**Background**

We build and sell mapping aircraft to land surveyors, quarries and farms. We need a six-rotor drone (a hexacopter) with a two-axis camera gimbal. One person takes it out in a van, flies it over a site and brings back pictures from which a measured map is made. We expect to make 60 a year.

**Goals**

- Carry a payload of 1.0 kg. This includes our standard 24-megapixel mirrorless camera: 460 g, body 120 x 67 mm, 1/4-20 thread under the lens, micro USB remote socket, ISO 518 flash shoe.
- Fly for 25 minutes on one charge with that camera.
- Hold the camera level while the aircraft leans 25° to either side, and point it anywhere from 25° above the horizon to straight down.
- Record where each picture was taken, to a few centimetres.
- Come down slowly, with the rotors stopped, if the flight battery or the autopilot fails.
- Let the navigation electronics come off by hand as one unit, for updating in the office.

**Constraints**

- 6.8 kg ready to fly, with camera and rescue equipment.
- Take off from a mat 1.6 m square, with nothing reaching past it.
- Stow without tools, propellers fitted, on a van shelf 0.7 m deep, 1.6 m long and 0.6 m high.
- Our chargers serve 22.2 V lithium packs.
- Work outdoors from -10 to +45 °C and stand a passing shower.
- Survive 3 g on everything carried, and a landing with twice the aircraft's weight on one foot.
- Aim for €5,000 in parts and labour per aircraft without the camera, and €5,000 for all tooling together.
- Our shop is a light machine shop. It can't cut carbon-fibre sheet, and two people do all the assembly.

# The design

**Six discs and a clear view**

I start with the weight to lift. My estimate with camera and rescue gear is 7.22 kg, already above the brief, and a full 1.0 kg payload adds 0.54 kg to make 7.8 kg. Six bought 550 W outrunners on 381 mm propellers give 23 N each, so 138 N against 76 N: a ratio of 1.8 at the heaviest. Level flight at 25° of lean takes 76 / cos 25° = 84 N, which leaves 54 N to climb and steer.

The natural pattern is a regular hexagon. With 15 mm between discs its radius would be 396 mm and the aircraft would be compact. But the front pair would also be only 15 mm apart, right over the nose, where the camera must tilt. The camera's top lies at 271 mm and the propeller seats at 280. So I spread the corners to x ±371, y ±372 and put the side rotors at y ±510. Neighbours still clear by 15 mm, but the front pair now leaves 362 mm open for the camera. The price is width: 1,401 mm over the discs, which the mat allows.

The centre is two plates, 2 mm thick and 20 mm apart, with the arms between them. We can't cut carbon sheet, so the loaded plates are bought in it ready cut and reamed, at a higher price. They weigh 467 g together; in aluminium 7075 they would weigh 847 g, on an aircraft that is too heavy already. The tray and covers are phenolic laminate. The tubes, 16 mm outside with a 1 mm wall, come in carbon, cut and drilled by the supplier.

**An arm that folds round its own wires**

For the shelf I consider arms that unplug. Each would need three motor contacts that are remade in a field, and loose arms get lost. I fold the corner arms instead. They turn 36.7°, until they lie parallel to the fixed side arms, with the blades turned along the tubes.

A bolt through the fold axis would block the three motor leads, which pass there stacked about 8 mm high. So each arm turns on two short stainless stubs, one on each plate, which leave 12 mm free between them. A sprung plunger 30 mm from the axis locks the arm open or parked. Near the plate's edge the tube lies in a forked saddle with a polyurethane liner, which takes up the lock's play.

Landing sizes the arm. Twice 7.8 kg on one foot is 153 N, about 406 mm from the fold axis. The saddle, at 56 mm, sees 153 x 406 / 56 = 1.11 kN on a jaw 8 mm wide. An inner tube 80 mm long, bonded into the root, doubles the wall there against crushing. The highest bending stress then lies just past that inner tube: 153 x (406 - 87) / 166 mm³ = 294 MPa. What wrapped carbon tube bears depends on its layup, so the supplier has to state its bending strength, and I want one broken on the bench.

The legs lean 11.5° outward, so the aircraft's weight presses them into their saddles. A cross pin locks each one down or folded.

**One kilogram on the nose**

Two direct-drive gimbal motors give 0.1 N m lasting and 0.14 N m peak. At 1 kg that holds an imbalance of only 10 mm, so balance matters more than torque. The roll arm is three aluminium bars, lapped and screwed at two 45° corners. Arm, pitch motor and cradle (390 g at +28 mm) balance the camera (456 g at -24 mm). A 1 kg load in the camera's place would be 13,100 g mm out, or 0.13 N m: too much to hold. So the corner link has spare holes that set it 7 or 14 mm further out, and the tripod screw slides in a window.

The front roll bearing is the tight spot. About 1.4 kg at 3 g is 41 N, 83 mm ahead of it, and the bearings are 13.2 mm apart: 41 x 96 / 13.2 = 300 N, against a static rating of about 435 N. Larger bearings would not fit this stator's 17 mm bore, and the leads need the hollow shaft.

The gimbal's plate floats between gel bushes on four posts. Each post ends in a washer wider than the plate's hole, so the gimbal can't fall off if the gel tears.

The battery balances all this. It weighs 1.9 kg, and a central pack would leave the aircraft nose-heavy. In a tail tray its middle is 121 mm behind the centre: 230 kg mm, against roughly 250 for gimbal and camera. A full payload moves the centre of mass forward by 0.54 x 286 / 7.8 = 20 mm, which the front rotors carry with about 1 N more each.

**Current, signals and a box that lifts off**

Hover takes about 850 W, or 38 A; full power is 6 x 550 / 22.2 = 149 A. The battery plug is rated 110 A, 180 A peak. It feeds a heavy-copper board between the plates, and six 40 A speed controllers plug in round it. They are reached through windows in the upper plate, so one can be changed without soldering or lifting the deck. There is no fuse in the battery rail, because a blown fuse would stop every rotor in flight.

The electronics sit in a box on four tapered pins, held by four thumb screws. The pins are unequally spaced, so it goes on only one way. One 15-way connector mates as the box comes down. An aluminium bar on the rear pins places its socket, and its plug floats 0.5 mm each way. The front pins have the same room, because the ABS floor grows and shrinks against carbon plates, which hardly move: 148 mm x 90e-6 x 30 K = 0.4 mm.

The autopilot stands on gel blocks at about 33 Hz. Against 90 Hz from the rotors they pass 1 / ((90/33)² - 1), about a sixth. The satellite antenna stands on a mast, its ground plane 101 mm above the propeller seats. The flash contact returns through the gimbal to receiver and logger, so the exposure itself is stamped and not the command.

For rescue I choose a parachute with its own trigger, sensors and cell. On top it would compete with the antennas, so it hangs under the tail tray, with a bridle to four eye bolts round the centre of mass. It is rated for 10 kg, and I allow it a quarter more room than a pack for 8 kg: it is 112 mm deep and ends 53 mm above the ground. When it fires, it shuts the gate on the rotor signals. The aircraft then comes down on its back, legs uppermost, and the antennas take the landing.

**Made sixty times**

The tooling budget settles the hood. A mould for a 324 x 170 mm shell would take more than all of it, so the hood is printed in PA12 in one piece, with every seat and boss included. The carbon plates come ready cut, and the other stiff sheet parts are routed; film, foam and rubber are cut by laser. Most small fittings are milled in 6061, with inside corners of 2.2 and 4.5 mm for 4 and 8 mm cutters. One arm knuckle serves both hands when it is turned over.

Assembly runs from the lower plate up: spacers, locks, power board and controllers; then arms, upper plate, tray, gimbal and box. Battery and propellers go on last.

**What holds and what doesn't**

- Payload 1.0 kg: met for lift. The gimbal motors hold it only if its centre lies where the spare holes and the screw's window can balance it. The parachute is rated for 10 kg against the full 7.8 kg, its own 0.43 kg included; one for 8 kg would have almost no margin.
- 25 minutes: not shown with a warm pack, missed with a cold one. 444 Wh x 0.8 / 850 W is 25 minutes with a fifth left; common cells of the same 1.9 kg hold 355 Wh and would give 20. The denser cells are dearer, and at 8 C they give 160 A against the 149 A of full power. The sum has nothing to spare, so the 850 W must be confirmed by measurement. At -10 °C the pack loses about a quarter, which leaves 19 minutes, so it must go in warm from the van, and its time in the cold has to be tested.
- 6.8 kg: missed, at an estimated 7.2 kg with the carbon plates and the larger parachute. The milled fittings are the main cause that is left. Whether lighter ones can save the other 0.4 kg has to be worked out.
- Camera angles: met up to 25° of lean, with ±30° in roll, 50° up and 115° down. The autopilot's lean limit is set to 25°, which leaves 50 - 25 = 25° above the horizon with the nose down and 115 - 25 = 90° with the nose up. A range of 30° up and 100° down would fall short once the nose is more than 5° down or 10° up. The hard stops lie 5° beyond the range. How far gusts carry the nose past the limit has to be measured in flight.
- Picture positions: to be tested.
- Slow descent with rotors stopped: to be tested. What the landing on the antennas breaks, and whether the mast needs a guard, has to be settled with it.
- Electronics off by hand: met, four thumb screws.
- Mat: met, 1,123 x 1,401 mm of 1,600 x 1,600.
- Shelf: met by size, about 580 x 1,401 x 490 mm in its cradle, of 700 x 1,600 x 600. Folded, the aircraft would rest on its parachute pack, so a padded cradle goes with it into the van. Four forks carry the parked arms just outside the plates and hold the pack 20 mm off the shelf: 470 + 20 = 490 mm of the 600.
- 22.2 V: met, six lithium cells of 3.7 V.
- Temperature and shower: to be tested. Mast, whip, button and switch are sealed, but the side panels have no gasket and the frame is open. The panels need one, and the power board a waterproof coating.
- 3 g and one-foot landing: to be tested, sideways landings above all, since 100 N at a foot twists the arm with 23.5 N m.
- Cost: not costed, nor are the hours that two people need to assemble 60 a year. Quotes and a timed first build have to give both. The printed hood, routed sheet and bought tubes and drives serve it; the carbon plates, denser cells and larger parachute work against it.

The model that follows still lacks the shelf cradle, the lighter fittings, the panel gaskets and the board's coating, and all must be settled before release.

design.py (build123d, millimetres) builds the pieces and their assembly, and ends with product, the parts list, where each made piece names the folder of its shop programs. Its other words: bodies: what moves as one, the first standing still; joins: how the copies of a body hold; joints: a tree, each at 0 in the pose drawn; flexible: thin and springy; stops: copies that meet at the end of a range; cables: drawn only; order: each copy with the way it comes from, and how far; show: about six seconds of the product at work; yearly: how many are made in a year; spec: the ratings, loads, sizes and flows of such a product; drives: what moves each axis; tools: tool points with their payload; balances: it walks, flies, swims or balances; tolerances: datums, sizes and fits that matter, by piece. Part 1 of 5:

FILE: design.py
"""Survey hexacopter with folding arms and legs, a docking avionics box and a two-axis camera gimbal.

+x points to the tail, -y to the aircraft's left side, z up from the floor.
"""

import functools
import math
from collections import defaultdict

from build123d import *


# ---------------------------------------------------------------- materials and threads
CARBON_STRONG = "carbon fibre"  # sheet, bought ready cut and reamed
CARBON_LIGHT = "phenolic laminate"
ALUMINIUM, STAINLESS = "aluminium 6061-T6", "stainless steel 303"
M2, M25, M3, M4 = 2, 2.5, 3, 4
PITCH = {M2: 0.4, M25: 0.45, M3: 0.5, M4: 0.7}
CLEAR = {M2: 2.4, M25: 2.9, M3: 3.4, M4: 4.5}
WASHER_M3 = (3.2, 7, 0.5)  # ISO 7089
SPIGOT_PLAY, SPIGOT_L = 0.02, 1.8  # a spigot in a reamed hole; it ends just inside a centre plate
TAP_RUN_OUT = 1.6  # pitches of a blind hole that stay untapped
TAPPING_D, TAPPING_PILOT, TAPPING_DEPTH = 2.9, 2.3, 9
INSERTS = {M3: (4, 5), M4: (5, 6)}  # heat-set: diameter of the hole, length
SMA_D, SMA_PITCH = 6.35, 0.706  # SMA bulkhead, 1/4-36 UNS
TRIPOD_D, TRIPOD_PITCH = 6.35, 1.27  # camera thread, 1/4-20 UNC
LEAD_IN = 0.3
EDGE_BREAK = 0.3  # on the centre plates' outlines and windows, which hands and leads meet
CORNER_R, DEEP_R = 2.2, 4.5  # inside corners, for cutters of 4 and 8 mm

# ---------------------------------------------------------------- rotor pattern
ARM_Z = 235  # axes of the six arms
PIVOT_X, PIVOT_Y = 150, 75  # fold axes of the corner arms
ARM_ANGLE = 53.3  # corner arms, from the centre line
ARM_FOLD = 90 - ARM_ANGLE  # parked parallel to the side arms
ARM_REACH = 370  # fold axis to motor axis
SIDE_REACH = 510  # centre line to side motor
TUBE_D, TUBE_WALL = 16, 1
TUBE_SEAT = TUBE_D + 0.1  # bores that are bonded to a tube or cradle it
PIN_D, PIN_L, PIN_WALL = 3, 6, 0.6  # ISO 8752 spring pins clock what sits on an arm; they end flush with the tube's bore
BUSH_BORE, BUSH_L, BUSH_LIP, BUSH_SQUEEZE = 8.5, 5, 1, 0.5  # guard the phase leads at the arms' ends; a bullet plug passes beside two leads
DOUBLER = (12, 13.9, 80)  # bonded into the root of a corner tube, it doubles the wall under both saddles
SIDE_ROOT = 78  # where the side tubes begin

# ---------------------------------------------------------------- centre frame
PLATE_T, PLATE_GAP = 2, 20
LOWER_TOP = ARM_Z - PLATE_GAP / 2
LOWER_Z = LOWER_TOP - PLATE_T
UPPER_Z = ARM_Z + PLATE_GAP / 2
UPPER_TOP = UPPER_Z + PLATE_T
PLATE_END, PLATE_SIDE = 152, 81  # half length and half width between the extensions
EAR_END, EAR_HALF, EAR_ROOT_X = 60, 23, 66  # corner extensions, along and across the arm
WING_END, WING_TIP, WING_ROOT = 138, 16, 28  # side extensions
WAIST_R, BLEND_R, TIP_R = 30, 10, 2
EAR_SLOT = [(39, -9), (48, -9), (48, 14), (39, 19)]  # along and across the arm
EAR_WINDOW = [(101, 90), (144, 90), (149, 98), (138, 105)]
WING_WINDOW = [(-15, 90), (15, 90), (8, 122), (-8, 122)]
UPPER_WINDOWS = [((0, 0), 100, 52), ((107, 0), 54, 84), ((-107, 0), 54, 84), ((-66, 0), 14, 56),  # centre, length, width; every plug is reached through one
                 ((-41, 53), 40, 26), ((-41, -53), 40, 26)]
LOWER_WINDOWS = [((131, 0), 18, 46), ((-131, 0), 18, 40), ((20, 0), 28, 24), ((62, 0), 16, 40), ((-62, 0), 20, 20),
                 ((-48, 55), 26, 22), ((-48, -55), 26, 22)]
VENTS, WINDOW_R = [((41, 55), (40, 22)), ((100, 61), (30, 18)), ((-100, 61), (30, 18))], 6  # cooling air for the controllers: place and size
SPACER_D = 6
END_SPACER, INNER_SPACER = (146, 36), (48, 36)  # the inner pair carries the tray's front bar
RIM_SPACERS = [(176, 81), (103, 94)]
ANCHOR, ANCHOR_D, ANCHOR_SPIGOT = (50, 75), 8, 6  # four M4 spacers round the centre of mass, which dowel the plates together and carry the parachute's bridle
EYE_BOLT = (10, 3, 9, 3.5, 10)  # collar, its height, eye, its wire, shank

# ---------------------------------------------------------------- arm folds
POST_D, POST_THREAD, STUB_L = 5.95, 8, 4  # an arm turns on two stubs, which leave its wire way free
STUB_SPIGOT, STUB_SLOT = 4.5, (1, 1)  # its spigot takes the arm's twist into the plate; a screwdriver holds it by its slot
FOLD_BUSH, FOLD_FLANGE, END_PLAY = (6, 8, 4), (12, 1), 0.3  # bore, outside, length; diameter and thickness of the flange
KNUCKLE_BACK, KNUCKLE_FRONT, KNUCKLE_W, KNUCKLE_H = 14, 28, 20, 19
KNUCKLE_SHOULDER, KNUCKLE_PIN, KNUCKLE_WAY = 7, 18, 9  # where the tube begins, and is pinned; the way is wider than its bush
SPOT_D, SPOT_Z, STUB_BORE = 13, (PLATE_GAP - END_PLAY) / 2 - FOLD_FLANGE[1], 3.6  # a bush's seat, and the depth of its bore
LUG_T, LUG_EYE, LUG_EYE_D = 12, (-7, 19), 12
LUG_OUTLINE = [(6, KNUCKLE_W / 2, DEEP_R), (6, 36, 5), (-14, 36, 12), (-27, 23, 5), (-14, 8, DEEP_R)]
LOCK_R, LOCK_PIN, LOCK_HOLE, LOCK_TRAVEL = 30, 5, 5.1, 5
LOCK_SLOT = 5.8  # the lug's holes are so long toward the fold axis, so that the pin bears only across
LOCK_THREAD, LOCK_PITCH, LOCK_NOSE, LOCK_HEX, LOCK_KNOB, LOCK_NUT = 10, 1, 5.5, (13, 6), (21, 20), (14, 3)
SADDLE_L, SADDLE_T, SADDLE_HOLES = 22, 8, (11.5, 18)  # from the tube's axis
SADDLE_HORN, SADDLE_FLARE = 4, (1.5, 0.6)  # the jaws reach past the tube's axis; length and width of their lead-in
LINER_T, LINER_SQUEEZE = 0.8, 0.1  # polyurethane in an arm's saddles: it spreads the load on the tube, grips it and takes up the lock's play
LINED_SEAT = TUBE_D + 2 * (LINER_T - LINER_SQUEEZE)
FLIGHT_SADDLE, PARK_SADDLE = 56, 35.5  # from the fold axis
ROOT_CLAMP_W, ROOT_CLAMP_T, ROOT_BOLT = 30, 8, 11
ROOT_CLAMPS_Y = (84, 132)

# ---------------------------------------------------------------- motor mounts, from the motor axis on the tube
CLAMPS_X = (-31, 23)
CLAMP_T, CLAMP_W, CLAMP_TOP, CLAMP_BOTTOM, CLAMP_R = 8, 24, 13, -16, 1.5
CLAMP_SLIT, PINCH_Z, PINCH_SINK = 1.2, -12, (5, 3)  # counterbore: diameter, depth
CLAMP_SIDE_Z, CLAMP_TOP_Y, CLAMP_THREAD = 4.5, 8, 5.5
TUBE_END = CLAMPS_X[1] + CLAMP_T / 2
MOTOR_PLATE_D, MOTOR_RELIEF = 40, 10
MOTOR_PLATE_WINDOW = (-23, 6, 16)  # place, length, width
MOTOR_Z = CLAMP_TOP + PLATE_T

# ---------------------------------------------------------------- rotor motors and propellers
MOTOR_D, MOTOR_H, MOTOR_BASE_D, MOTOR_BASE_H = 42, 30, 37, 4.4
MOTOR_HOLES = 25  # four M3 on a circle
MOTOR_RING = (5, 22.5)  # flux ring, from and to
MOTOR_TOP, MOTOR_TOP_D, MOTOR_HUB_D, MOTOR_SPOKES = 27, 36, 19, 5
STATOR_D, STATOR_BORE, STATOR_STACK, STATOR_TEETH, MAGNETS, MAGNET_T, AIR_GAP = 35, 14, 14, 12, 14, 1.4, 0.3  # 0.2 laminations, N38SH magnets
TOOTH_W, YOKE_T, COIL_GAP = 3.2, 2, 0.5
MOTOR_SHAFT, MOTOR_BEARING = 4, (4, 11, 4)  # 694 bearings
PROP_D, PROP_PITCH, PROP_HUB_D, PROP_HUB_H, PROP_HOLES = 381, 140, 20, 4.5, 12  # 4 mm pilot, two M3 12 apart
PROP_CAP_T, CAMBER = 2, 0.05
BLADE = [  # radius, leading edge, trailing edge, height of the chord's middle, thickness, share of the full twist
    (8, 8.8, -8.8, 2.25, 4, 0), (15, 9, -9.2, 2.3, 4, 0), (23, 9.4, -11, 2.8, 3.8, 0.06), (32, 10.6, -15.2, 4, 3.4, 0.26),
    (42, 12, -18.4, 5, 3.1, 0.66), (53, 12.6, -20.9, 5.3, 2.9, 0.95), (65, 12.9, -22.2, 5.3, 2.7, 1), (78, 13, -22.6, 5.3, 2.6, 1),
    (92, 13, -21.8, 5.3, 2.4, 1), (106, 12.9, -20.3, 5.3, 2.2, 1), (120, 12.5, -18.5, 5.3, 2, 1), (134, 12, -16.7, 5.3, 1.9, 1),
    (148, 11.4, -14.8, 5.3, 1.7, 1), (160, 10.7, -13.1, 5.3, 1.6, 1), (170, 10, -11.7, 5.3, 1.4, 1), (178, 9.1, -10.5, 5.3, 1.3, 1),
    (184, 7, -9.6, 5.2, 1.2, 1), (188, 2.5, -9, 4.9, 1, 1), (PROP_D / 2, -3, -8.6, 4.6, 0.8, 1),
]

# ---------------------------------------------------------------- legs
LEG_PIVOT = (-6, -26)  # from the motor axis on the tube
LEG_LEAN = 11.5
LEG_FOLD = 90 + LEG_LEAN
LEG_TUBE_L, LEG_SOCKET_TOP = 200, 6
LEG_KNUCKLE_T, LEG_KNUCKLE_W, LEG_KNUCKLE_L = 20, CLAMP_W - 2 * FOLD_FLANGE[1] - END_PLAY, 24
LEG_SADDLE = 30.5  # from the pivot
CHEEK_OUTLINE = [(-35, 11, 2), (-35, -18, 5), (-3, -70, 3), (23, -56, 3), (26, -21.5, 1), (17, -21.5, 2), (17, -17, 2), (27, -17, 1),
                 (27, 11, 2), (17, 11, 2), (17, -5, CORNER_R), (-24, -5, CORNER_R), (-24, 11, 2)]
CHEEK_WINDOW = [(-10, -33), (18, -25), (16, -46), (1, -51)]
CHEEK_EYE, LEG_HEAD_R, LEG_HEAD_LOW = (7, -21), 17.6, -3  # the knuckle's head has a pin hole for each end of the fold
LEG_HEAD_WINDOW, LEG_HEAD_WINDOW_D = (5.5, 10), 8  # lightens the head
LEG_PIN_HEAD, LEG_PIN_L, LEG_PIN_TRAVEL = (8, 1.5), 32, 30  # locks the leg, down or folded, through the cheeks' eyes
FOOT_TOP_D, FOOT_D, FOOT_L, FOOT_R = 19.5, 22, 26, 2
FOOT_END = FOOT_R + (ARM_Z + LEG_PIVOT[1] - FOOT_R - (FOOT_D / 2 - FOOT_R) * math.sin(math.radians(LEG_LEAN))) / math.cos(math.radians(LEG_LEAN))

# ---------------------------------------------------------------- power
BOARD_T, BOARD_R = 1.6, 2
POWER_BOARD, POWER_HOLES, POWER_LIFT = (90, 44), (31, 17.5), 4
POWER_TOP = LOWER_TOP + POWER_LIFT + BOARD_T
END_OUTLET, SIDE_OUTLET_Y = (40.5, 11), 17.5  # an XT30 socket for each speed controller
XT30_SIZE, XT30_PITCH, XT30_PIN = (5.2, 10.2), 5, (1.6, 2.6)  # 15 A, 30 A peak; the solder pin's diameter and length
XT30_BASE, XT30_NOSE, XT30_WALL, XT30_PLUG_H, XT30_EXIT = 4.5, 5.5, 0.7, 11, 8.5  # heights; the leads leave the plug sideways
QS8_HOLE, XT30_HOLE = 6, 1.8
POWER_PLUG, PLUG_H = (17, 18), 6  # the small sockets stand upright along the board's long edges
QS8_X, QS8_PITCH, QS8_SIZE, QS8_L, QS8_PLAY = -12, 15, (13, 29), 21, 1.5  # battery connector QS8, and its room in the lower plate
QS8_FLANGE, QS8_EARS, QS8_SCREWS = (17, 32), (31, 9), 23  # screwed to the lower plate, it keeps the plugging force off the board
INSULATOR, INSULATOR_T, INSULATOR_WINDOW = (94, 49), 0.5, (33, 34)  # between the board's solder tails and the lower plate
ESC_SIZE, ESC_LEAD_Z, ESC_PHASE_PITCH, ESC_SUPPLY_PITCH = (42, 24, 9), 4.5, 6, 7.5
BULLET_PIN, BULLET_SLEEVE, BULLET_SLIT = (3.5, 7), (5, 9), 0.5  # the phases' plugs: diameter and length; two slits make the pin springy
SIGNAL_X, SIGNAL_PLUG, SIGNAL_TONGUE = 11, (6, 9, 4.5), (2.5, 7, 3)  # in a controller's top
CORNER_ESC, CORNER_ESC_ANGLE, SIDE_ESC = (92, 19), 10, (-27, 49)
TIE_W, TIE_T, TIE_SLOT = 3.6, 1, (6.5, 3.2)
GIMBAL_WAY, GIMBAL_WAY_D, GROMMET = (-108, 0), 9, (6, 12, 1.5)  # grommet: bore, lip diameter, lip height
TRIGGER, TRIGGER_X, TRIGGER_SCREW_Y = (28, 40, 12), -64, 15  # the parachute's own trigger, under the lower plate

# ---------------------------------------------------------------- tail tray, from the top of its floor's rear edge
TRAY_X, TRAY_Z, TRAY_SLOPE = 240, 180, 6
FLOOR_L, FLOOR_W, FLOOR_R = 160, 152, 8
FLOOR_SLOT, FLOOR_SLOT_X, FLOOR_SLOTS_Y = (4.5, 15), 9, (-61, 0, 61)
HORN_Y = 53  # inner face
HORN_OUTLINE = [(-158, 0, 1), (-11, 0, 1), (-8, 28, 25), (22, 61, 5), (14, 71, 5), (-27, 42, 6), (-158, 42, 4)]
HORN_SLOT = (-95, 21, 92, 8)  # middle, length, width
HORN_EYE, HORN_SPARE_EYE = (9, 56), (14.5, 63)
RAIL_FRONT, RAIL_REAR, RAIL_LOW, RAIL_HIGH, RAIL_TAB = -239, -29, 25, 44, 3.8
RAIL_BOLTS = [(-38, 33), (-150, 33)]
BAR_W, BAR_H, BAR_THREAD, BAR_SINK = 9, 9, 8, (6.5, 4.5)
BAR_L = 2 * (HORN_Y + PLATE_T)
CLEAT_L, CLEAT_W, CLEAT_HOLE, CLEATS_X = 16, 8, 4, (-26, -146)
HANGER_X, HANGER_ACCESS = 135, 7  # two cleats hang the tray's rear beside the battery; the upper plate lets a key through
BATTERY, BATTERY_REAR = (212, 98, 46), -11  # 465 Wh a litre; it has 3 of room to swell
BUMPER_T, BUMPER_L, BUMPER_Y = 3, 36, 28  # foam on the stop bar and on both walls, which stands proud of every screw head
BAY_LINER, HEAD_ROOM = (-157, -13, 8, 41), 7  # from and to, along and above the floor; a hole round a screw head
ROOF_PAD = (12, 28, 3)  # rubber round the two screw heads at the lower plate's rear edge
BALANCE_SOCKET, BALANCE_Y = (25, 6, 7), 28  # JST XH for the six cells and the thermistor, in the pack's rear face
STOP_BAR = (BATTERY_REAR - BATTERY[0] - BUMPER_T - BAR_W / 2, 34)
STRAP_W, STRAP_T, STRAPS_X, STRAP_SLOT = 20, 1, (-46, -140), (22, 3.2)  # either side of the pack's middle; the front one stays closed, and the pack slides into it
END_STRAP_W = 12  # from the stop bar over the pack, down its rear face and through the floor
PACK_X, PACK_D, PACK_H, PACK_BACK_D, PACK_LIFT = -89, 188, 112, 152, 2.5
PACK_SCREWS, PACK_BAND_W, PACK_BAND_T = (30, 66), 42, 1
PACK_GATHER, PACK_GATHERS = (6, 2), [(10, (-19, -6, 6, 19)), (50, (-25, -12, 0, 12, 25))]  # width and depth; how far up the shoulder, and where between two flaps

# ---------------------------------------------------------------- gimbal
GIMBAL_Z = 231  # both axes
ROLL_FACE, PITCH_X = -210, -286  # face of the roll rotor, pitch axis
ROLL_RANGE, PITCH_RANGE = (-30, 30), (-50, 115)  # pitch: 25 up and 90 down, each with 25 of lean
OVERRUN = 5  # degrees from each end of a range to its hard stop
STOP_PIN_D, STOP_PIN_L, STOP_PIN_Z, STOP_TOOTH = 3, 32, 24.5, (27.5, 5)  # the pitch stop's ISO 8752 spring pin; reach and width of its two teeth
GIMBAL_MOTOR_D, GIMBAL_MOTOR_H, GIMBAL_BASE_H, GIMBAL_TOP_T = 42, 24, 7, 4.5
GIMBAL_FLUTES, GIMBAL_FLUTE, GIMBAL_SEAM = 14, (4, 0.6), 0.4  # along the rotor's barrel: width and depth; the seam under its cap
GIMBAL_STACK, GIMBAL_STATOR_BORE, GIMBAL_SHAFT, GIMBAL_BORE, GIMBAL_BEARING = 8, 17, 10, 6, (10, 15, 4)  # 6700 bearings
GIMBAL_LID, GIMBAL_CLIP, GIMBAL_SHOULDER_D = (8.4, 0.8), (12, 0.7), 11.2  # hole and thickness of the base's rear lid; diameter and thickness of the shaft's clip
GIMBAL_HOLES, WIRE_EYE = 14, 12  # four M2.5 on a square, round the hollow shaft
EYE_SLEEVE = (10, WIRE_EYE + BUSH_SQUEEZE, 4)  # guards the leads that twist in an eye
NOSE_OUTLINE = [(-196, 23.5, 2), (-196, 43, 3), (-178, 52, 5), (-96, 54, 7), (-96, 38.5, 7), (-116, 38.5, 6), (-140, 24, 6)]
NOSE_NOTCH = -152
FRONT_DAMPER, REAR_DAMPER = (-186, 33), (-104, 46)
DAMPER_D, DAMPER_NECK, DAMPER_H, DAMPER_SQUEEZE = 15, 9, 12, 0.5  # the plate floats between two bushes on a post, and cannot come off it
DAMPER_RING_H, DAMPER_WASHER_T = PLATE_GAP - DAMPER_H - PLATE_T, 1
DAMPER_PLATE_TOP = LOWER_Z - PLATE_T - DAMPER_H
DAMPER_RIM, DAMPER_WAIST, DAMPER_FORK = 9, 24, 14
BRACKET_T, BRACKET_W, BRACKET_FOOT, BRACKET_FOOT_T, BRACKET_HOLES = 4, 38, 22, 6, (15, 13)
BRACKET_X = ROLL_FACE + GIMBAL_MOTOR_H
CONTROLLER, CONTROLLER_X, CONTROLLER_HOLES = (40, 44, 9), -141, (15, 17)
BAR_T, BAR_HIGH, LAP_H, LAP_PLAY = 8, 26, 8, 0.1  # the three bars of the roll arm
ROLL_BAR_TIP, ELBOW_Y, PITCH_BAR_Y = -30, 48, 80  # centre lines
ELBOW_X = -BAR_T / 2 - (PITCH_BAR_Y - ELBOW_Y)  # from the roll rotor's face
MITRE = BAR_T / 2 * math.tan(math.radians(22.5))
LAP_L, LAP_SCREWS, LAP_SINK = 14, (3.5, 10.5), (5.2, 4)  # from the inner corners
# Roll balance: arm, pitch motor and cradle, 390 g at y = +28, balance the drawn camera. For a heavier load the corner link is set one or two
# holes further out, and the tripod screw moved in its window: 1 kg over the screw balances with the link 14 out and the screw 14 toward +y.
ARM_STEP, ARM_STEPS = LAP_SCREWS[1] - LAP_SCREWS[0], 2  # the spare holes take M2.5 x 12; the leads' spare length lies in the link's window
ROLL_LAP_L = LAP_L + ARM_STEPS * ARM_STEP
WAY_Z, WAY_W, WAY_DEPTH, INNER_WAY_DEPTH, HUB_POCKET = -7, 6, 4, 4.5, 21  # wire ways
ROLL_POCKET_END, PITCH_WAY = (15, 24), (18, 28)
PITCH_EYE_D = 36
LINK_WINDOW = (16, 18)
LINK_SLOT, LINK_SLOTS_AT = (11, 3), (18.5, -1.5)  # beside the covers
COVER_T, COVER_H, LINK_COVER_L = 1, 24, 32
ROLL_COVER_HOLES, LINK_COVER_HOLES, PITCH_COVER_HOLES = [(-22, 0), (28, 0.5)], [(-12.5, 8.5), (12.5, -0.5)], [(-14, 0), (17.5, 6)]
UPRIGHT_T, UPRIGHT_W, UPRIGHT_TOP, UPRIGHT_FOOT, UPRIGHT_SINK, UPRIGHT_WAY = 6, 34, 32, -40, (5.2, 2), 4
UPRIGHT_Y = PITCH_BAR_Y - BAR_T / 2 - PLATE_T - GIMBAL_MOTOR_H - UPRIGHT_T
SEAT_X, TRIM = 7, (4, 6, 2.5)  # the seat lies behind the pitch axis, so that both axes balance; the camera slides so far each way in x, y and z
HEAVY_TRIM = 10  # the tripod screw's window runs so much further toward +y, for a load that is centred over it
CRADLE_Z, CRADLE_T, CRADLE_W, CRADLE_END, CRADLE_SCREW_X = -37, 7, 26, -86, 8
CRADLE_NOSE, CRADLE_NOSE_R, CRADLE_MOUTH = 25, 22, (16, 3, 4)  # mouth: diameter of its arc, height, depth
PAD_T, TRIPOD_HOLE, TRIPOD_HEAD = 3, 6.6, (24, 3)
IMU, IMU_Y = (16, 22, 7), 16
CAMERA_Y, CAMERA_T, CAMERA_H, CAMERA_R = (-81, 38), 24, 67, 3
CAMERA_Z = CRADLE_Z + CRADLE_T + PAD_T
LENS_Y, LENS_Z, LENS_D, LENS_L, LENS_RING, LENS_GLASS = -43, 7, 62, 32, 42, 30
GRIP = (-12, 22, 32, 32, 62)  # middle, depth, width, height
EYECUP, DIALS, DIAL_D, SHUTTER = (-66, 26, 19, 12), (8, 28), 17, (-23, 15)
SHOE, FLASH, FLASH_Y, SEAM = (18, 19, 2), (18, 28), -17, 0.5  # ISO 518 shoe over the lens; lid of the flash
STRAP_LUG, STRAP_LUG_DROP, FOCUS_LAMP = (6, 3, 5), 10, (-6, 30, 4)  # lamp: y, z, diameter
SHOE_PLUG_H, REMOTE_AT, REMOTE_PLUG, REMOTE_TONGUE = 5, (1, 12), (12, 9, 5), (6.9, 1.85, 5.4)  # flash contact; micro USB B in the left side

# ---------------------------------------------------------------- avionics box
BOX_Z, BOX_L, BOX_W = UPPER_TOP + 3.7, 324, 170  # its height holds the D-sub flanges 6.8 apart, near the middle of their mated range
BOX_WALL, BOX_FLOOR_T, BOX_EDGE_R, BOX_PLAY = 1.6, 2, 2.5, 0.3
CREST_X, CREST_H, NOSE_H, TAIL_H = -70, 68.5, 55, 49  # arch of the lid's side edges
NOSE_CROWN, TAIL_CROWN = 12, 0.6
CREASE_X, CREASE_L, CREASE_SLOPE = -30, 190, 2  # a ridge along the middle of the lid, which fades out at both ends
PANEL_Y, PANEL_T = 76.5, 1.5  # inner face of the recessed side panels
PANEL_LIP = 2.5  # the panels' rear ends tuck behind it
FRAME_WINDOWS = [((-82, 31), 116, 38), ((76, 27), 140, 30)]
CATCH_AT, CATCH_D, CATCH_T, CATCH_STUD = (-11, 50), 20, 2.5, 8
CATCH_RELIEF = (3.1, 1.5)  # diameter and width of the stud's thread relief
CATCH_WASHER = (4, 12, 0.8)  # rubber, 1 thick when free: it keeps the catch from shaking loose
PANEL_SCREW = (-154, 7.5)
BOSS_D, BOSS_L, FLOOR_BOSSES_X, FLOOR_BOSS_Y = 8, 12, (-135, -62, 62, 135), 71.5  # the inner ones stand beside the dock pins
TAIL_RECESS = (23.5, 56, 33, 1.5)  # height of its middle, width, height, depth
SEAL_T, SEAL_FITTED = 1, 0.8  # rubber under mast, whip, button and switch; the seats stand proud, so that rain runs off
MAST_AT, MAST_SEAT, MAST_UNDER, MAST_D, MAST_BORE, MAST_SCREW_R = (-128, -55), 71.5, 62.5, 23, 7, 7.5
RIB_Z, RIB_AT, RIB_L = 52, 12, (68, 62)  # two ribs each way under the mast
MAST_H, MAST_FLARE, BOWL_H, PLANE_SCREW_R = 58, [(11.5, 30), (14, 40), (22, 47.5), (28, 53.5), (29.5, 58)], 8, 17.5
PLANE_D, PLANE_T, MAST_CAP_H = 60, 3, 19.5
HELIX_D, HELIX_H = 28, 47.5
SMA_AF, SMA_NUT_T, JACK_L, JACK_TAIL, HELIX_RECESS = 8, 2, 11, (4, 8), (11, 2.5)  # SMA bulkhead jack in the ground plane; the antenna's room for its nut
WHIP_AT, WHIP_SEAT, WHIP_UNDER, WHIP_STUD = (-68.5, 65), 72, 68, 13  # 6.2 of the stud stand free under its nut
SMA_PLUG, SMA_ENGAGED = (8, 5), 4.3  # length of the coupling nut and depth of its thread; how far it goes on
WHIP_BASE, WHIP_ROD, WHIP_TIP = (12, 64), (3.5, 199), (7, 13)
PUCK_AT, PUCK_SEAT, PUCK_D, PUCK_H, PUCK_NOSE, PUCK_WAY = (-68, -55), 71, 52, 12, 36, 43
PUCK_SLOT, PUCK_SLOT_R = (6, 13), 1.5  # passes the six-way plug of the puck's lead
PUCK_BUSH_Z, LEAD_BUSH_L, LEAD_BUSH_BORE, LEAD_BUSH_SLIT = 63.5, 8, 2, 0.4  # a slit bush closes the slot round the lead; the squeeze shuts its slit
BUTTON_X, BUTTON_SEAT, BUTTON_UNDER, BUTTON_D, BUTTON_BEZEL, BUTTON_L = -135, 73, 68, 7, 10, 14
SWITCH_X, SWITCH_SEAT, SWITCH_SCREWS, SWITCH_SLOT, SWITCH_FLANGE = -112, 73.8, 16, (4, 8), (9, 21)
LAMP_X, LAMP_SEAT, LAMP_D = -153, 62, 5
SEAT_T = 3  # the lid under the puck and the switch
REAR_DOCK_PIN, FRONT_DOCK_PIN = (74, 68), (-74, 58)  # unequal, so that the box goes on one way only
DOCK_PIN_D, DOCK_TIP, DOCK_THREAD = 10, (7.5, 5), 12  # the tip's diameter and length: it finds its hole from 1.4 aside
REAR_DOCK_HOLES, FRONT_DOCK_HOLES = (10.3, CLEAR[M4]), (11, 5)  # in the upper and the lower plate: the rear pins locate the box, the front ones leave its floor room to grow
DOCK_SPIGOT, DOCK_FLOOR_HOLE, DOCK_COLLAR_H = (6, 4.8), 6.1, 3  # a pin's spigot passes the floor into the dock bar, or in front into a collar
DOCK_BAR_T, DOCK_BAR_W, DOCK_BAR_SEAT, DOCK_BAR_END = 6, 11, (20, 42), 74  # carries the socket from the rear pins
DOCK_X, DOCK_SCREWS, DOCK_FLANGE, DOCK_SHELL, DOCK_CUTOUT = 64, 33.3, (12.5, 39), (9, 26), (11, 27.5)  # D-sub DA-15
DOCK_FLANGE_T, DOCK_FLANGE_HOLE, DOCK_WASHER = 1, 3.05, (4.3, 9, 0.5)
DOCK_FLOAT, FLOAT_BUSH, FLOAT_END_PLAY = 0.5, (2.2, 5.6, 0.5), 0.1  # the plug floats so far each way on two bushes: their bore, flange and its thickness
DOCK_LEAD_INS = (0.3, 0.8)  # the plug's mouth, the socket's nose
DOCK_BACK, DOCK_BAR_WINDOW, DOCK_FLOOR_WINDOW = (10, 26, 9), (11.5, 27.5), (14, 40.5)
STANDOFF_H, STANDOFF_AF = 10, 5
CARDS = {  # middle, size, hole pattern
    "Interface board": ((118, 0), (56, 72), (48, 64)),
    "RTK receiver": ((-118, -24), (51, 41), (44, 34)),
    "Logger": ((-115, 32), (65, 56), (58, 49)),
}
CARD_PLUGS = {"dock": (-20, 0), "autopilot": (0, 29), "logger": (0, -29), "receiver": (-11, -29), "panel": (20, 0)}  # sockets of the interface board
AUTOPILOT, AUTOPILOT_X = (81, 50, 16), -8
GEL_BLOCK, GEL_AT = (8, 8, 6), (32, 17)  # on four of them the autopilot swings at 33 Hz, well under the rotors' 90
BOX_FOOT, BOX_FEET = (12, 4.5), [(AUTOPILOT_X, 37), (-141, 22), (141, 18)]  # pressed on the upper plate, they keep the floor from drumming
RTK_PORT = (4, 18.3)  # the receiver's serial port, and across from it its event input
RADIO, RADIO_AT, RECEIVER, RECEIVER_AT = (57, 28, 13), (-22, 48), (46, 27, 14), (-22, -48)

BASE = (Align.CENTER, Align.CENTER, Align.MIN)
HANGING = (Align.CENTER, Align.CENTER, Align.MAX)
QUARTERS = [(1, 1), (-1, 1), (-1, -1), (1, -1)]
UP, DOWN = (0, 0, 1), (0, 0, -1)


# ================================================================ layout
def polar(r, angle):
    return r * math.cos(math.radians(angle)), r * math.sin(math.radians(angle))


def four(x, y):
    """A point in all four quarters."""
    return [(sx * x, sy * y) for sx, sy in QUARTERS]


def both(x, y):
    """A point on both sides of the centre line."""
    return [(x, y), (x, -y)]


def around(centre, pattern):
    """The corners of a rectangular hole pattern."""
    return [(centre[0] + x, centre[1] + y) for x, y in four(pattern[0] / 2, pattern[1] / 2)]


def on_arm(along, across, angle=ARM_ANGLE):
    """A point of the plates, from the fold axis of the rear right arm."""
    (ax, ay), (bx, by) = polar(along, angle), polar(across, angle + 90)
    return PIVOT_X + ax + bx, PIVOT_Y + ay + by


def on_leg(down, out):
    """A point of the cheeks, from the leg's pivot."""
    (ax, ay), (bx, by) = polar(down, LEG_LEAN - 90), polar(out, LEG_LEAN)
    return LEG_PIVOT[0] + ax + bx, LEG_PIVOT[1] + ay + by


def in_leg(x, z):
    """A point of the cheeks, outward and upward from the pivot of the leg as it leans."""
    (c, s), dx, dz = polar(1, LEG_LEAN), x - LEG_PIVOT[0], z - LEG_PIVOT[1]
    return dx * c + dz * s, dz * c - dx * s


def on_tray(x, z):
    """A point of the aircraft's side view, along and above the sloping tray floor."""
    c, s = polar(1, TRAY_SLOPE)
    return (x - TRAY_X) * c + (z - TRAY_Z) * s, (z - TRAY_Z) * c - (x - TRAY_X) * s


def esc_places():
    """Middle and heading of each speed controller, its phase leads in front."""
    corner = {(sx, sy): ((sx * CORNER_ESC[0], sy * CORNER_ESC[1]), 90 * sy - sx * sy * (90 - CORNER_ESC_ANGLE)) for sx, sy in QUARTERS}
    return corner | {(0, sy): ((SIDE_ESC[0], sy * SIDE_ESC[1]), 180) for sy in (1, -1)}


def outlet_places():
    """Middle of each controller's socket on the power board, and the heading of its leads; plus is on their left."""
    ends = {(sx, sy): ((sx * END_OUTLET[0], sy * END_OUTLET[1]), 90 - 90 * sx) for sx, sy in QUARTERS}
    return ends | {(0, sy): ((0, sy * SIDE_OUTLET_Y), 90 * sy) for sy in (1, -1)}


def lid_height(x):
    """Height of the lid's side edges over the box's underside."""
    end, height = (-BOX_L / 2, NOSE_H) if x < CREST_X else (BOX_L / 2, TAIL_H)
    return CREST_H - (CREST_H - height) * ((x - CREST_X) / (end - CREST_X)) ** 2


def lid_top(x, y):
    """Height of the crowned lid over the box's underside."""
    out = 2 * abs(y) / BOX_W
    crown = TAIL_CROWN + (NOSE_CROWN - TAIL_CROWN) * (0.5 - x / BOX_L) ** 2
    crease = BOX_W / 2 * math.tan(math.radians(CREASE_SLOPE)) * max(0, 1 - (2 * (x - CREASE_X) / CREASE_L) ** 2) ** 2
    return lid_height(x) + crown * (1 - out ** 2) - crease * out * (1 - out)


SPACERS = [p for at in (*RIM_SPACERS, END_SPACER) for p in four(*at)] + both(*INNER_SPACER)
SADDLE_SCREWS = [p for d in SADDLE_HOLES for at in (on_arm(FLIGHT_SADDLE, -d), on_arm(PARK_SADDLE, d, 90)) for p in four(*at)]
ROOT_BOLTS = [p for y in ROOT_CLAMPS_Y for p in four(ROOT_BOLT, y)]
ROOT_PINS = [p for y in ROOT_CLAMPS_Y for p in both(0, y)]
FRAME_HOLES = SPACERS + SADDLE_SCREWS + ROOT_BOLTS
REAMED = {STUB_SPIGOT: four(PIVOT_X, PIVOT_Y), ANCHOR_SPIGOT: four(*ANCHOR)}  # in both centre plates
DOCK_PINS = both(*REAR_DOCK_PIN) + both(*FRONT_DOCK_PIN)
FLOAT_H = 2 * FLOAT_BUSH[2] + DOCK_FLANGE_T + FLOAT_END_PLAY
DOCK_PLUG_Z, DOCK_SOCKET_Z = UPPER_Z - FLOAT_BUSH[2] - FLOAT_END_PLAY, BOX_Z + BOX_FLOOR_T - WASHER_M3[2] - DOCK_FLANGE_T  # the faces of their flanges
QS8_BOLTS = [(QS8_X + side * QS8_SCREWS / 2, 0) for side in (1, -1)]
LOCK_AT = (PIVOT_X - LOCK_R, PIVOT_Y)
EYE_Z, EYE_R = 9, EYE_BOLT[2] / 2 + EYE_BOLT[3]  # middle and outer radius of an eye bolt's ring
LOCK_HOLES = [polar(LOCK_R, 90), polar(LOCK_R, 90 + ARM_FOLD)]
MOTOR_SCREWS = [polar(MOTOR_HOLES / 2, 45 + 90 * k) for k in range(4)]
MOUNT_SCREWS = [p for x in CLAMPS_X for p in both(x, CLAMP_TOP_Y)]
CHEEK_SCREWS = [p for x in CLAMPS_X for p in both(x, CLAMP_SIDE_Z)]
LEG_SADDLE_SCREWS = [on_leg(LEG_SADDLE, d) for d in SADDLE_HOLES]
LEG_EYE = in_leg(*CHEEK_EYE)
LEG_PARK_EYE = polar(math.hypot(*LEG_EYE), math.degrees(math.atan2(LEG_EYE[1], LEG_EYE[0])) + LEG_FOLD)
PROP_SCREWS = [(PROP_HOLES / 2, 0), (-PROP_HOLES / 2, 0)]
OUTLET_PINS = [(x + dx, y + dy) for (x, y), turn in outlet_places().values() for dx, dy in (polar(XT30_PITCH / 2, turn + side) for side in (90, -90))]
BAR_Z = LOWER_Z - BAR_H / 2
CLEAT_Z = LOWER_Z - CLEAT_W / 2
RAIL_HANGERS = [on_tray(HANGER_X + CLEAT_HOLE, CLEAT_Z), on_tray(INNER_SPACER[0], BAR_Z)]
CLEAT_Y = HORN_Y + PLATE_T + CLEAT_W / 2
HANGER_SCREWS = both(HANGER_X - CLEAT_HOLE, CLEAT_Y + PLATE_T)
DAMPERS = both(*FRONT_DAMPER) + both(*REAR_DAMPER)
GIMBAL_SCREWS = around((0, 0), (GIMBAL_HOLES, GIMBAL_HOLES))
LAP_Z = BAR_HIGH / 2 - LAP_H
ROLL_LAP = [(-BAR_T / 2, ELBOW_Y - MITRE - d) for d in LAP_SCREWS]  # from the roll rotor's face
SPARE_LAP = [(-BAR_T / 2, ROLL_LAP[-1][1] - (k + 1) * ARM_STEP) for k in range(ARM_STEPS)]
PITCH_LAP = [(ELBOW_X - MITRE - d, PITCH_BAR_Y) for d in LAP_SCREWS]
PITCH_AXIS = PITCH_X - ROLL_FACE
LINK_PLANE = Plane(((ELBOW_X - BAR_T / 2) / 2, (ELBOW_Y + PITCH_BAR_Y) / 2, 0), x_dir=(-1, 1, 0), z_dir=(1, 1, 0))
FLOOR_SCREWS = [p for x in FLOOR_BOSSES_X for p in both(x, FLOOR_BOSS_Y)]
PANEL_FIXINGS = {M4: CATCH_AT, M3: PANEL_SCREW}
PUCK_HOLE = (PUCK_AT[0] - PUCK_WAY, PUCK_AT[1])
MAST_SCREWS = [(MAST_SCREW_R, 0), (-MAST_SCREW_R, 0)]
COAX_PLUG_Z = WHIP_SEAT + SEAL_FITTED - WHIP_STUD + SMA_ENGAGED
CARD_SCREWS = [p for at, _, pattern in CARDS.values() for p in around(at, pattern)]


# ================================================================ sketch helpers
def rounded(corners, radius=None):
    """A polygon with a radius at each corner: (x, y, radius), or (x, y) and one radius for all."""
    with BuildSketch(mode=Mode.PRIVATE) as sketch:
        points = [c[:2] for c in corners]
        clockwise = sum(a[0] * b[1] - b[0] * a[1] for a, b in zip(points, points[1:] + points[:1])) < 0
        Polygon(*(points[::-1] if clockwise else points), align=None)
        for corner in corners:
            if r := corner[2] if len(corner) > 2 else radius:
                fillet(sketch.vertices().sort_by_distance((*corner[:2], 0))[0], r)
    return sketch.sketch


def discs(points, d):
    """Circles of one diameter, for a pattern of holes or bosses."""
    with BuildSketch(mode=Mode.PRIVATE) as sketch:
        with Locations(*points):
            Circle(d / 2)
    return sketch.sketch


def flipped(corners, sx, sy):
    return [(sx * c[0], sy * c[1], *c[2:]) for c in corners]


# ================================================================ centre frame
@functools.cache
def frame_outline():
    """What both centre plates share: outline, windows of the extensions, and the holes of all that stands between them."""
    ear_x, ear_y = on_arm(EAR_END, -EAR_HALF)
    quarter = [(PLATE_END, ear_y - (ear_x - PLATE_END) * math.tan(math.radians(ARM_ANGLE)), BLEND_R), (ear_x, ear_y, TIP_R),
               (*on_arm(EAR_END, EAR_HALF), TIP_R), (EAR_ROOT_X, PLATE_SIDE, WAIST_R), (WING_ROOT, PLATE_SIDE, BLEND_R), (WING_TIP, WING_END, TIP_R)]
    with BuildSketch(mode=Mode.PRIVATE) as sketch:
        add(rounded([c for sx, sy in QUARTERS for c in flipped(quarter, sx, sy)[::sx * sy]]))
        for sx, sy in QUARTERS:
            add(rounded(flipped([on_arm(*c) for c in EAR_SLOT], sx, sy), 1.6), mode=Mode.SUBTRACT)
            add(rounded(flipped(EAR_WINDOW, sx, sy), 1.6), mode=Mode.SUBTRACT)
        for sy in (1, -1):
            add(rounded(flipped(WING_WINDOW, 1, sy), 1.6), mode=Mode.SUBTRACT)
        for at, size in VENTS:
            with Locations(*both(*at)):
                RectangleRounded(*size, WINDOW_R, mode=Mode.SUBTRACT)
        add(discs(FRAME_HOLES, CLEAR[M3]), mode=Mode.SUBTRACT)
        for d, points in REAMED.items():
            add(discs(points, d), mode=Mode.SUBTRACT)
    return sketch.sketch


def make_upper_plate():
    with BuildPart() as plate:
        with BuildSketch():
            add(frame_outline())
            for at, length, width in UPPER_WINDOWS:
                with Locations(at):
                    RectangleRounded(length, width, WINDOW_R, mode=Mode.SUBTRACT)
            with Locations((DOCK_X, 0)):
                RectangleRounded(*DOCK_CUTOUT, CORNER_R, mode=Mode.SUBTRACT)
            add(discs(both(DOCK_X, DOCK_SCREWS / 2), FLOAT_BUSH[0]), mode=Mode.SUBTRACT)
            add(discs(both(*REAR_DOCK_PIN), REAR_DOCK_HOLES[0]), mode=Mode.SUBTRACT)
            add(discs(both(*FRONT_DOCK_PIN), FRONT_DOCK_HOLES[0]), mode=Mode.SUBTRACT)
            add(discs(HANGER_SCREWS, HANGER_ACCESS), mode=Mode.SUBTRACT)
        extrude(amount=PLATE_T)
    return plate.part


def make_lower_plate():
    with BuildPart() as plate:
        with BuildSketch():
            add(frame_outline())
            for at, length, width in LOWER_WINDOWS:
                with Locations(at):
                    RectangleRounded(length, width, WINDOW_R, mode=Mode.SUBTRACT)
            for at, heading in esc_places().values():
                with Locations(Location(at, heading)), Locations(*both(0, (ESC_SIZE[1] + TIE_SLOT[1]) / 2 - 0.6)):
                    SlotOverall(*TIE_SLOT, mode=Mode.SUBTRACT)
            with Locations((QS8_X, 0)):
                RectangleRounded(QS8_SIZE[0] + QS8_PLAY, QS8_SIZE[1] + QS8_PLAY, CORNER_R, mode=Mode.SUBTRACT)
            add(discs(four(*POWER_HOLES) + both(*REAR_DAMPER) + QS8_BOLTS + HANGER_SCREWS + ROOT_PINS, CLEAR[M3]), mode=Mode.SUBTRACT)
            add(discs(both(TRIGGER_X, TRIGGER_SCREW_Y), CLEAR[M25]), mode=Mode.SUBTRACT)
            add(discs(both(*REAR_DOCK_PIN), REAR_DOCK_HOLES[1]), mode=Mode.SUBTRACT)
            add(discs(both(*FRONT_DOCK_PIN), FRONT_DOCK_HOLES[1]), mode=Mode.SUBTRACT)
            add(discs(four(*LOCK_AT), LOCK_THREAD + 0.2), mode=Mode.SUBTRACT)
            add(discs([GIMBAL_WAY], GIMBAL_WAY_D), mode=Mode.SUBTRACT)
        extrude(amount=PLATE_T)
    return plate.part


def make_insulator():
    with BuildPart() as sheet:
        with BuildSketch():
            RectangleRounded(*INSULATOR, BOARD_R)
            with Locations((QS8_X, 0)):
                RectangleRounded(*INSULATOR_WINDOW, WINDOW_R, mode=Mode.SUBTRACT)
            add(discs(four(*POWER_HOLES), SPACER_D + 1), mode=Mode.SUBTRACT)
        extrude(amount=INSULATOR_T)
    return sheet.part


# ================================================================ arms
CORNER_TUBE_L = ARM_REACH - KNUCKLE_SHOULDER + TUBE_END
SIDE_TUBE_L = SIDE_REACH - SIDE_ROOT + TUBE_END


def make_tube(length, pins=()):
    """Carbon tube along x, bought cut to length and drilled. `pins`: the place of each hole, and the way that it faces."""
    with BuildPart() as tube:
        with BuildSketch(Plane.YZ):
            Circle(TUBE_D / 2)
            Circle(TUBE_D / 2 - TUBE_WALL, mode=Mode.SUBTRACT)
        extrude(amount=length)
        for x, way in pins:
            with Locations(Plane((x, 0, 0), z_dir=way)):
                Cylinder(PIN_D / 2, TUBE_D, align=BASE, mode=Mode.SUBTRACT)
    return tube.part


def clamp_pins(length):
    return [(length - TUBE_END + x, UP) for x in CLAMPS_X]


def make_corner_tube():
    """Its root has a pin hole for each hand of knuckle."""
    return make_tube(CORNER_TUBE_L, clamp_pins(CORNER_TUBE_L) + [(KNUCKLE_PIN - KNUCKLE_SHOULDER, (0, side, 0)) for side in (1, -1)])


def make_side_tube():
    return make_tube(SIDE_TUBE_L, clamp_pins(SIDE_TUBE_L) + [(y - SIDE_ROOT, DOWN) for y in ROOT_CLAMPS_Y])


def make_leg_tube():
    return make_tube(LEG_TUBE_L)


def knuckle_plan():
    return rounded([(-KNUCKLE_BACK, -KNUCKLE_W / 2, 0), (KNUCKLE_FRONT, -KNUCKLE_W / 2, 0), (KNUCKLE_FRONT, KNUCKLE_W / 2, 0), *LUG_OUTLINE])


def lock_slots():
    with BuildSketch(mode=Mode.PRIVATE) as sketch:
        with PolarLocations(LOCK_R, 2, 90, ARM_FOLD, endpoint=True):
            SlotOverall(LOCK_SLOT, LOCK_HOLE)
    return sketch.sketch

def make_arm_knuckle():
    """Pinned and bonded round the root of a corner tube. The lock enters one of the lug's two holes; turned over, it serves the other hand."""
    with BuildPart() as knuckle:
        with BuildSketch():
            with Locations(((KNUCKLE_FRONT - KNUCKLE_BACK) / 2, 0)):
                Rectangle(KNUCKLE_FRONT + KNUCKLE_BACK, KNUCKLE_W)
        extrude(amount=KNUCKLE_H / 2, both=True)
        with BuildSketch():
            add(knuckle_plan())
            add(discs([LUG_EYE], LUG_EYE_D), mode=Mode.SUBTRACT)
            add(lock_slots(), mode=Mode.SUBTRACT)
        extrude(amount=LUG_T / 2, both=True)
        rims = [edge for edge in knuckle.edges() if abs(edge.center().Z) > LUG_T / 2 - 1e-3]
        chamfer([edge for edge in rims if min(math.dist(tuple(edge.center())[:2], at) for at in LOCK_HOLES) < LOCK_SLOT / 2 + 1e-3], LEAD_IN)
        with Locations(Plane.YZ.offset(KNUCKLE_FRONT)):
            CounterSinkHole(TUBE_SEAT / 2, TUBE_SEAT / 2 + LEAD_IN, KNUCKLE_FRONT - KNUCKLE_SHOULDER, 90)
        with Locations(Plane((-KNUCKLE_BACK, 0, 0), z_dir=(-1, 0, 0))):
            CounterBoreHole(KNUCKLE_WAY / 2, TUBE_D / 2 - TUBE_WALL, BUSH_L + 1)
        with Locations(*[Plane((0, 0, side * SPOT_Z), z_dir=(0, 0, side)) for side in (1, -1)]):
            Cylinder(SPOT_D / 2, PLATE_T, align=BASE, mode=Mode.SUBTRACT)
            Hole(FOLD_BUSH[1] / 2, STUB_BORE)
            Cone(FOLD_BUSH[1] / 2, FOLD_BUSH[1] / 2 + LEAD_IN, LEAD_IN, align=HANGING, mode=Mode.SUBTRACT)
        with Locations(Plane((KNUCKLE_PIN, 0, 0), z_dir=(0, -1, 0))):
            Cylinder(PIN_D / 2, KNUCKLE_W, align=BASE, mode=Mode.SUBTRACT)
    return knuckle.part


def make_post(length, d, thread, depth, spigots=(None, None), tip=None):
    """A round pin with a tapped hole in each end. Its foot and its head may have a spigot, and its foot a taper: each a diameter and a length."""
    def end(spigot, taper):
        if spigot:
            r, out = (spigot[0] - SPIGOT_PLAY) / 2, spigot[1]
            return [(0, out), (r - LEAD_IN, out), (r, out - LEAD_IN), (r, 0), (d / 2, 0)]
        tip_d, tip_l = taper or (d - 2 * LEAD_IN, LEAD_IN)
        return [(0, 0), (tip_d / 2, 0), (d / 2, -tip_l)]

    foot, head = [(r, -out) for r, out in end(spigots[0], tip)], [(r, length + out) for r, out in end(spigots[1], None)]
    with BuildPart() as post:
        with BuildSketch(Plane.XZ):
            Polygon(*foot, *head[::-1], align=None)
        revolve(axis=Axis.Z)
        with Locations(Plane.XY.offset(head[0][1]), Plane.XY.offset(foot[0][1]).reverse()):
            Hole(thread / 2, depth)
    return post.part


def make_anchor_spacer():
    return make_post(PLATE_GAP, ANCHOR_D, M4, None, [(ANCHOR_SPIGOT, SPIGOT_L)] * 2)


def make_arm_post():
    """A stub on the inner face of each plate, with its spigot in a reamed hole."""
    with BuildPart() as post:
        Cylinder(POST_D / 2, STUB_L, align=BASE)
        Cylinder((STUB_SPIGOT - SPIGOT_PLAY) / 2, SPIGOT_L, align=HANGING)
        ends = post.edges().group_by(Axis.Z)
        chamfer(ends[0] + ends[-1], LEAD_IN)
        Hole(M3 / 2)
        with Locations((0, 0, STUB_L)):
            Box(POST_D, *STUB_SLOT, align=HANGING, mode=Mode.SUBTRACT)
    return post.part


def make_leg_post():
    return make_post(CLAMP_W, POST_D, M3, POST_THREAD)


def saddle_mouth(seat, back):
    """The room between a saddle's jaws, which are `seat` apart; it ends so far behind the tube's axis."""
    r, (flare_l, flare_w) = seat / 2, SADDLE_FLARE
    jaw = [(back - r, r), (flare_l - SADDLE_HORN, r), (-SADDLE_HORN, r + flare_w)]
    with BuildSketch(mode=Mode.PRIVATE) as sketch:
        with Locations((back - r, 0)):
            Circle(r)
        Polygon(*jaw, *flipped(jaw, 1, -1)[::-1], align=None)
        with Locations((-SADDLE_HORN, 0)):
            Rectangle(seat, 2 * seat, align=(Align.MIN, Align.CENTER), mode=Mode.INTERSECT)
    return sketch.sketch


def make_saddle(width, thread, depth, seat, back):
    """A fork for a tube along z, screwed between two plates. The tube stops on its back and bears on its jaws."""
    with BuildPart() as saddle:
        with BuildSketch():
            with Locations((-SADDLE_HORN, 0)):
                Rectangle(SADDLE_HORN + SADDLE_L, width, align=(Align.MIN, Align.CENTER))
            add(saddle_mouth(seat, back), mode=Mode.SUBTRACT)
        extrude(amount=SADDLE_T / 2, both=True)
        with Locations(*[Plane((x, y, 0), z_dir=(0, y, 0)) for d in SADDLE_HOLES for x, y in both(d, width / 2)]):
            Hole(thread / 2, depth)
    return saddle.part


def make_arm_saddle():
    return make_saddle(PLATE_GAP, M3, POST_THREAD, LINED_SEAT, LINED_SEAT / 2)


def make_saddle_liner():
    """A strip of tape at its free thickness, as it lies round the jaws of an arm saddle."""
    with BuildPart() as liner:
        with BuildSketch():
            add(saddle_mouth(LINED_SEAT, LINED_SEAT / 2))
            add(saddle_mouth(LINED_SEAT - 2 * LINER_T, LINED_SEAT / 2 - LINER_T), mode=Mode.SUBTRACT)
        extrude(amount=SADDLE_T / 2, both=True)
    return liner.part


def make_leg_saddle():
    return make_saddle(CLAMP_W, M25, CLAMP_THREAD, TUBE_SEAT, TUBE_D / 2)


def make_root_clamp():
    """A collar for a side tube along x, pinned and bonded to it. The pin's end stands out below and finds its hole in the lower plate."""
    with BuildPart() as clamp:
        Box(ROOT_CLAMP_T, ROOT_CLAMP_W, PLATE_GAP)
        with Locations(Plane.YZ.offset(ROOT_CLAMP_T / 2)):
            CounterSinkHole(TUBE_SEAT / 2, TUBE_SEAT / 2 + LEAD_IN, ROOT_CLAMP_T, 90)
        with Locations(Plane.XY.offset(PLATE_GAP / 2), Plane.XY.reverse().offset(PLATE_GAP / 2)), Locations(*both(0, ROOT_BOLT)):
            Hole(M3 / 2, POST_THREAD)
        Cylinder(PIN_D / 2, PLATE_GAP, align=HANGING, mode=Mode.SUBTRACT)
    return clamp.part


def make_motor_clamp():
    """A slit collar, pinned to a tube along x. The motor plate is screwed on its top and keeps the pin in; the leg cheeks are screwed to its sides."""
    with BuildPart() as clamp:
        with BuildSketch(Plane.YZ):
            with Locations((0, (CLAMP_TOP + CLAMP_BOTTOM) / 2)):
                RectangleRounded(CLAMP_W, CLAMP_TOP - CLAMP_BOTTOM, CLAMP_R)
        extrude(amount=CLAMP_T / 2, both=True)
        with Locations(Plane.YZ.offset(CLAMP_T / 2)):
            CounterSinkHole(TUBE_D / 2, TUBE_D / 2 + LEAD_IN, CLAMP_T, 90)
        Box(CLAMP_T, CLAMP_SLIT, -CLAMP_BOTTOM, align=HANGING, mode=Mode.SUBTRACT)
        with Locations(Plane.XZ), Locations(*both(0, CLAMP_SIDE_Z), (0, PINCH_Z)):
            Hole(M25 / 2)
        with Locations(Plane((0, CLAMP_W / 2, PINCH_Z), z_dir=(0, 1, 0))):
            CounterBoreHole(CLEAR[M25] / 2, PINCH_SINK[0] / 2, PINCH_SINK[1], CLAMP_W / 2)
        with Locations(Plane.XY.offset(CLAMP_TOP)), Locations(*both(0, CLAMP_TOP_Y)):
            Hole(M25 / 2, CLAMP_THREAD)
        Cylinder(PIN_D / 2, CLAMP_TOP, align=BASE, mode=Mode.SUBTRACT)
    return clamp.part


def make_motor_plate():
    start, r, half = CLAMPS_X[0] - CLAMP_T / 2, MOTOR_PLATE_D / 2, CLAMP_W / 2
    with BuildPart() as plate:
        with BuildSketch() as sketch:
            with Locations(((start + TUBE_END) / 2, 0)):
                RectangleRounded(TUBE_END - start, CLAMP_W, TIP_R)
            Circle(r)
            fillet([v for v in sketch.vertices() if abs(math.hypot(v.X, v.Y) - r) < 1e-3 and abs(abs(v.Y) - half) < 1e-3], CORNER_R)
            with Locations((MOTOR_PLATE_WINDOW[0], 0)):
                RectangleRounded(*MOTOR_PLATE_WINDOW[1:], CORNER_R, mode=Mode.SUBTRACT)
            Circle(MOTOR_RELIEF / 2, mode=Mode.SUBTRACT)
            add(discs(MOTOR_SCREWS, CLEAR[M3]), mode=Mode.SUBTRACT)
            add(discs(MOUNT_SCREWS, CLEAR[M25]), mode=Mode.SUBTRACT)
        extrude(amount=PLATE_T)
    return plate.part


def make_propeller_cap():
    with BuildPart() as cap:
        Cylinder(PROP_HUB_D / 2, PROP_CAP_T, align=BASE)
        chamfer(cap.edges().group_by(Axis.Z)[-1], 2 * LEAD_IN)
        with Locations(*PROP_SCREWS):
            Hole(CLEAR[M3] / 2)
    return cap.part


# ================================================================ legs
def make_leg_cheek():
    with BuildPart() as cheek:
        with BuildSketch():
            add(rounded(CHEEK_OUTLINE))
            add(rounded(CHEEK_WINDOW, 1.6), mode=Mode.SUBTRACT)
            add(discs([CHEEK_EYE], LOCK_HOLE), mode=Mode.SUBTRACT)
            add(discs(CHEEK_SCREWS + LEG_SADDLE_SCREWS, CLEAR[M25]), mode=Mode.SUBTRACT)
            add(discs([LEG_PIVOT, *[(x, PINCH_Z) for x in CLAMPS_X]], CLEAR[M3]), mode=Mode.SUBTRACT)  # pivot, and key ways to the pinch screws
        extrude(amount=PLATE_T)
    return cheek.part


def make_leg_knuckle():
    """Turns about y; the leg is bonded into its socket. The pin passes through one hole of its head when the leg is down, the other when it is folded."""
    half = LEG_KNUCKLE_T / 2
    with BuildPart() as knuckle:
        with BuildSketch(Plane.XZ) as sketch:
            Circle(LEG_HEAD_R)
            with Locations((-half, LEG_HEAD_LOW)):
                Rectangle(2 * LEG_HEAD_R, 2 * LEG_HEAD_R, align=Align.MIN, mode=Mode.INTERSECT)
            Rectangle(LEG_KNUCKLE_T, LEG_KNUCKLE_L, align=(Align.CENTER, Align.MAX))
            fillet(sketch.vertices().sort_by_distance((half, LEG_HEAD_LOW, 0))[0], DEEP_R)
            fillet([sketch.vertices().sort_by_distance(at)[0] for at in ((LEG_HEAD_R, LEG_HEAD_LOW, 0), (-half, LEG_HEAD_R, 0))], TIP_R)
            add(discs([LEG_HEAD_WINDOW], LEG_HEAD_WINDOW_D), mode=Mode.SUBTRACT)
        extrude(amount=LEG_KNUCKLE_W / 2, both=True)
        with Locations(Plane.XZ.offset(LEG_KNUCKLE_W / 2), Plane.XZ.reverse().offset(LEG_KNUCKLE_W / 2)):
            CounterSinkHole(FOLD_BUSH[1] / 2, FOLD_BUSH[1] / 2 + LEAD_IN, LEG_KNUCKLE_W, 90)
        with Locations(Plane.XZ.offset(LEG_KNUCKLE_W / 2)), Locations(LEG_EYE, LEG_PARK_EYE):
            CounterSinkHole(LOCK_HOLE / 2, LOCK_HOLE / 2 + LEAD_IN, LEG_KNUCKLE_W, 90)
        with Locations(Plane((0, 0, -LEG_KNUCKLE_L), z_dir=(0, 0, -1))):
            CounterSinkHole(TUBE_SEAT / 2, TUBE_SEAT / 2 + LEAD_IN, LEG_KNUCKLE_L - LEG_SOCKET_TOP, 90)
    return knuckle.part


# ================================================================ tail tray
def make_tray_floor():
    with BuildPart() as floor:
        with BuildSketch():
            with Locations((-FLOOR_L / 2, 0)):
                RectangleRounded(FLOOR_L, FLOOR_W, FLOOR_R)
            with Locations(*[(-FLOOR_SLOT_X, y) for y in FLOOR_SLOTS_Y]):
                RectangleRounded(*FLOOR_SLOT, 1.6, mode=Mode.SUBTRACT)
            with Locations(*[p for x in STRAPS_X for p in both(x, (BATTERY[1] + STRAP_T) / 2)]):
                SlotOverall(STRAP_SLOT[0] + STRAP_SLOT[1], STRAP_SLOT[1], mode=Mode.SUBTRACT)
            add(discs([(x + sy * CLEAT_HOLE, sy * CLEAT_Y) for x in CLEATS_X for sy in (1, -1)], CLEAR[M3]), mode=Mode.SUBTRACT)
            add(discs([(PACK_X + x, y) for x, y in four(*PACK_SCREWS)], CLEAR[M3]), mode=Mode.SUBTRACT)
        extrude(amount=-PLATE_T)
    return floor.part


def make_tray_horn():
    """Side wall of the battery bay. It has a hole for each hand of cleat."""
    with BuildPart() as horn:
        with BuildSketch():
            add(rounded(HORN_OUTLINE))
            with Locations(HORN_SLOT[:2]):
                SlotOverall(*HORN_SLOT[2:], mode=Mode.SUBTRACT)
            add(discs([*RAIL_BOLTS, HORN_EYE, HORN_SPARE_EYE, *[(x + d, CLEAT_W / 2) for x in CLEATS_X for d in (CLEAT_HOLE, -CLEAT_HOLE)]], CLEAR[M3]), mode=Mode.SUBTRACT)
        extrude(amount=PLATE_T)
    return horn.part


def make_bay_liner():
    """Covers a horn's inner face."""
    front, rear, low, high = BAY_LINER
    with BuildPart() as liner:
        with BuildSketch():
            add(rounded([(front, low), (rear, low), (rear, high), (front, high)], CORNER_R))
            with Locations(HORN_SLOT[:2]):
                SlotOverall(*HORN_SLOT[2:], mode=Mode.SUBTRACT)
            add(discs(RAIL_BOLTS, HEAD_ROOM), mode=Mode.SUBTRACT)
        extrude(amount=BUMPER_T)
    return liner.part


def make_roof_pad():
    with BuildPart() as pad:
        with BuildSketch():
            RectangleRounded(*ROOF_PAD[:2], CORNER_R)
            Circle(HEAD_ROOM / 2, mode=Mode.SUBTRACT)
        extrude(amount=ROOF_PAD[2])
    return pad.part
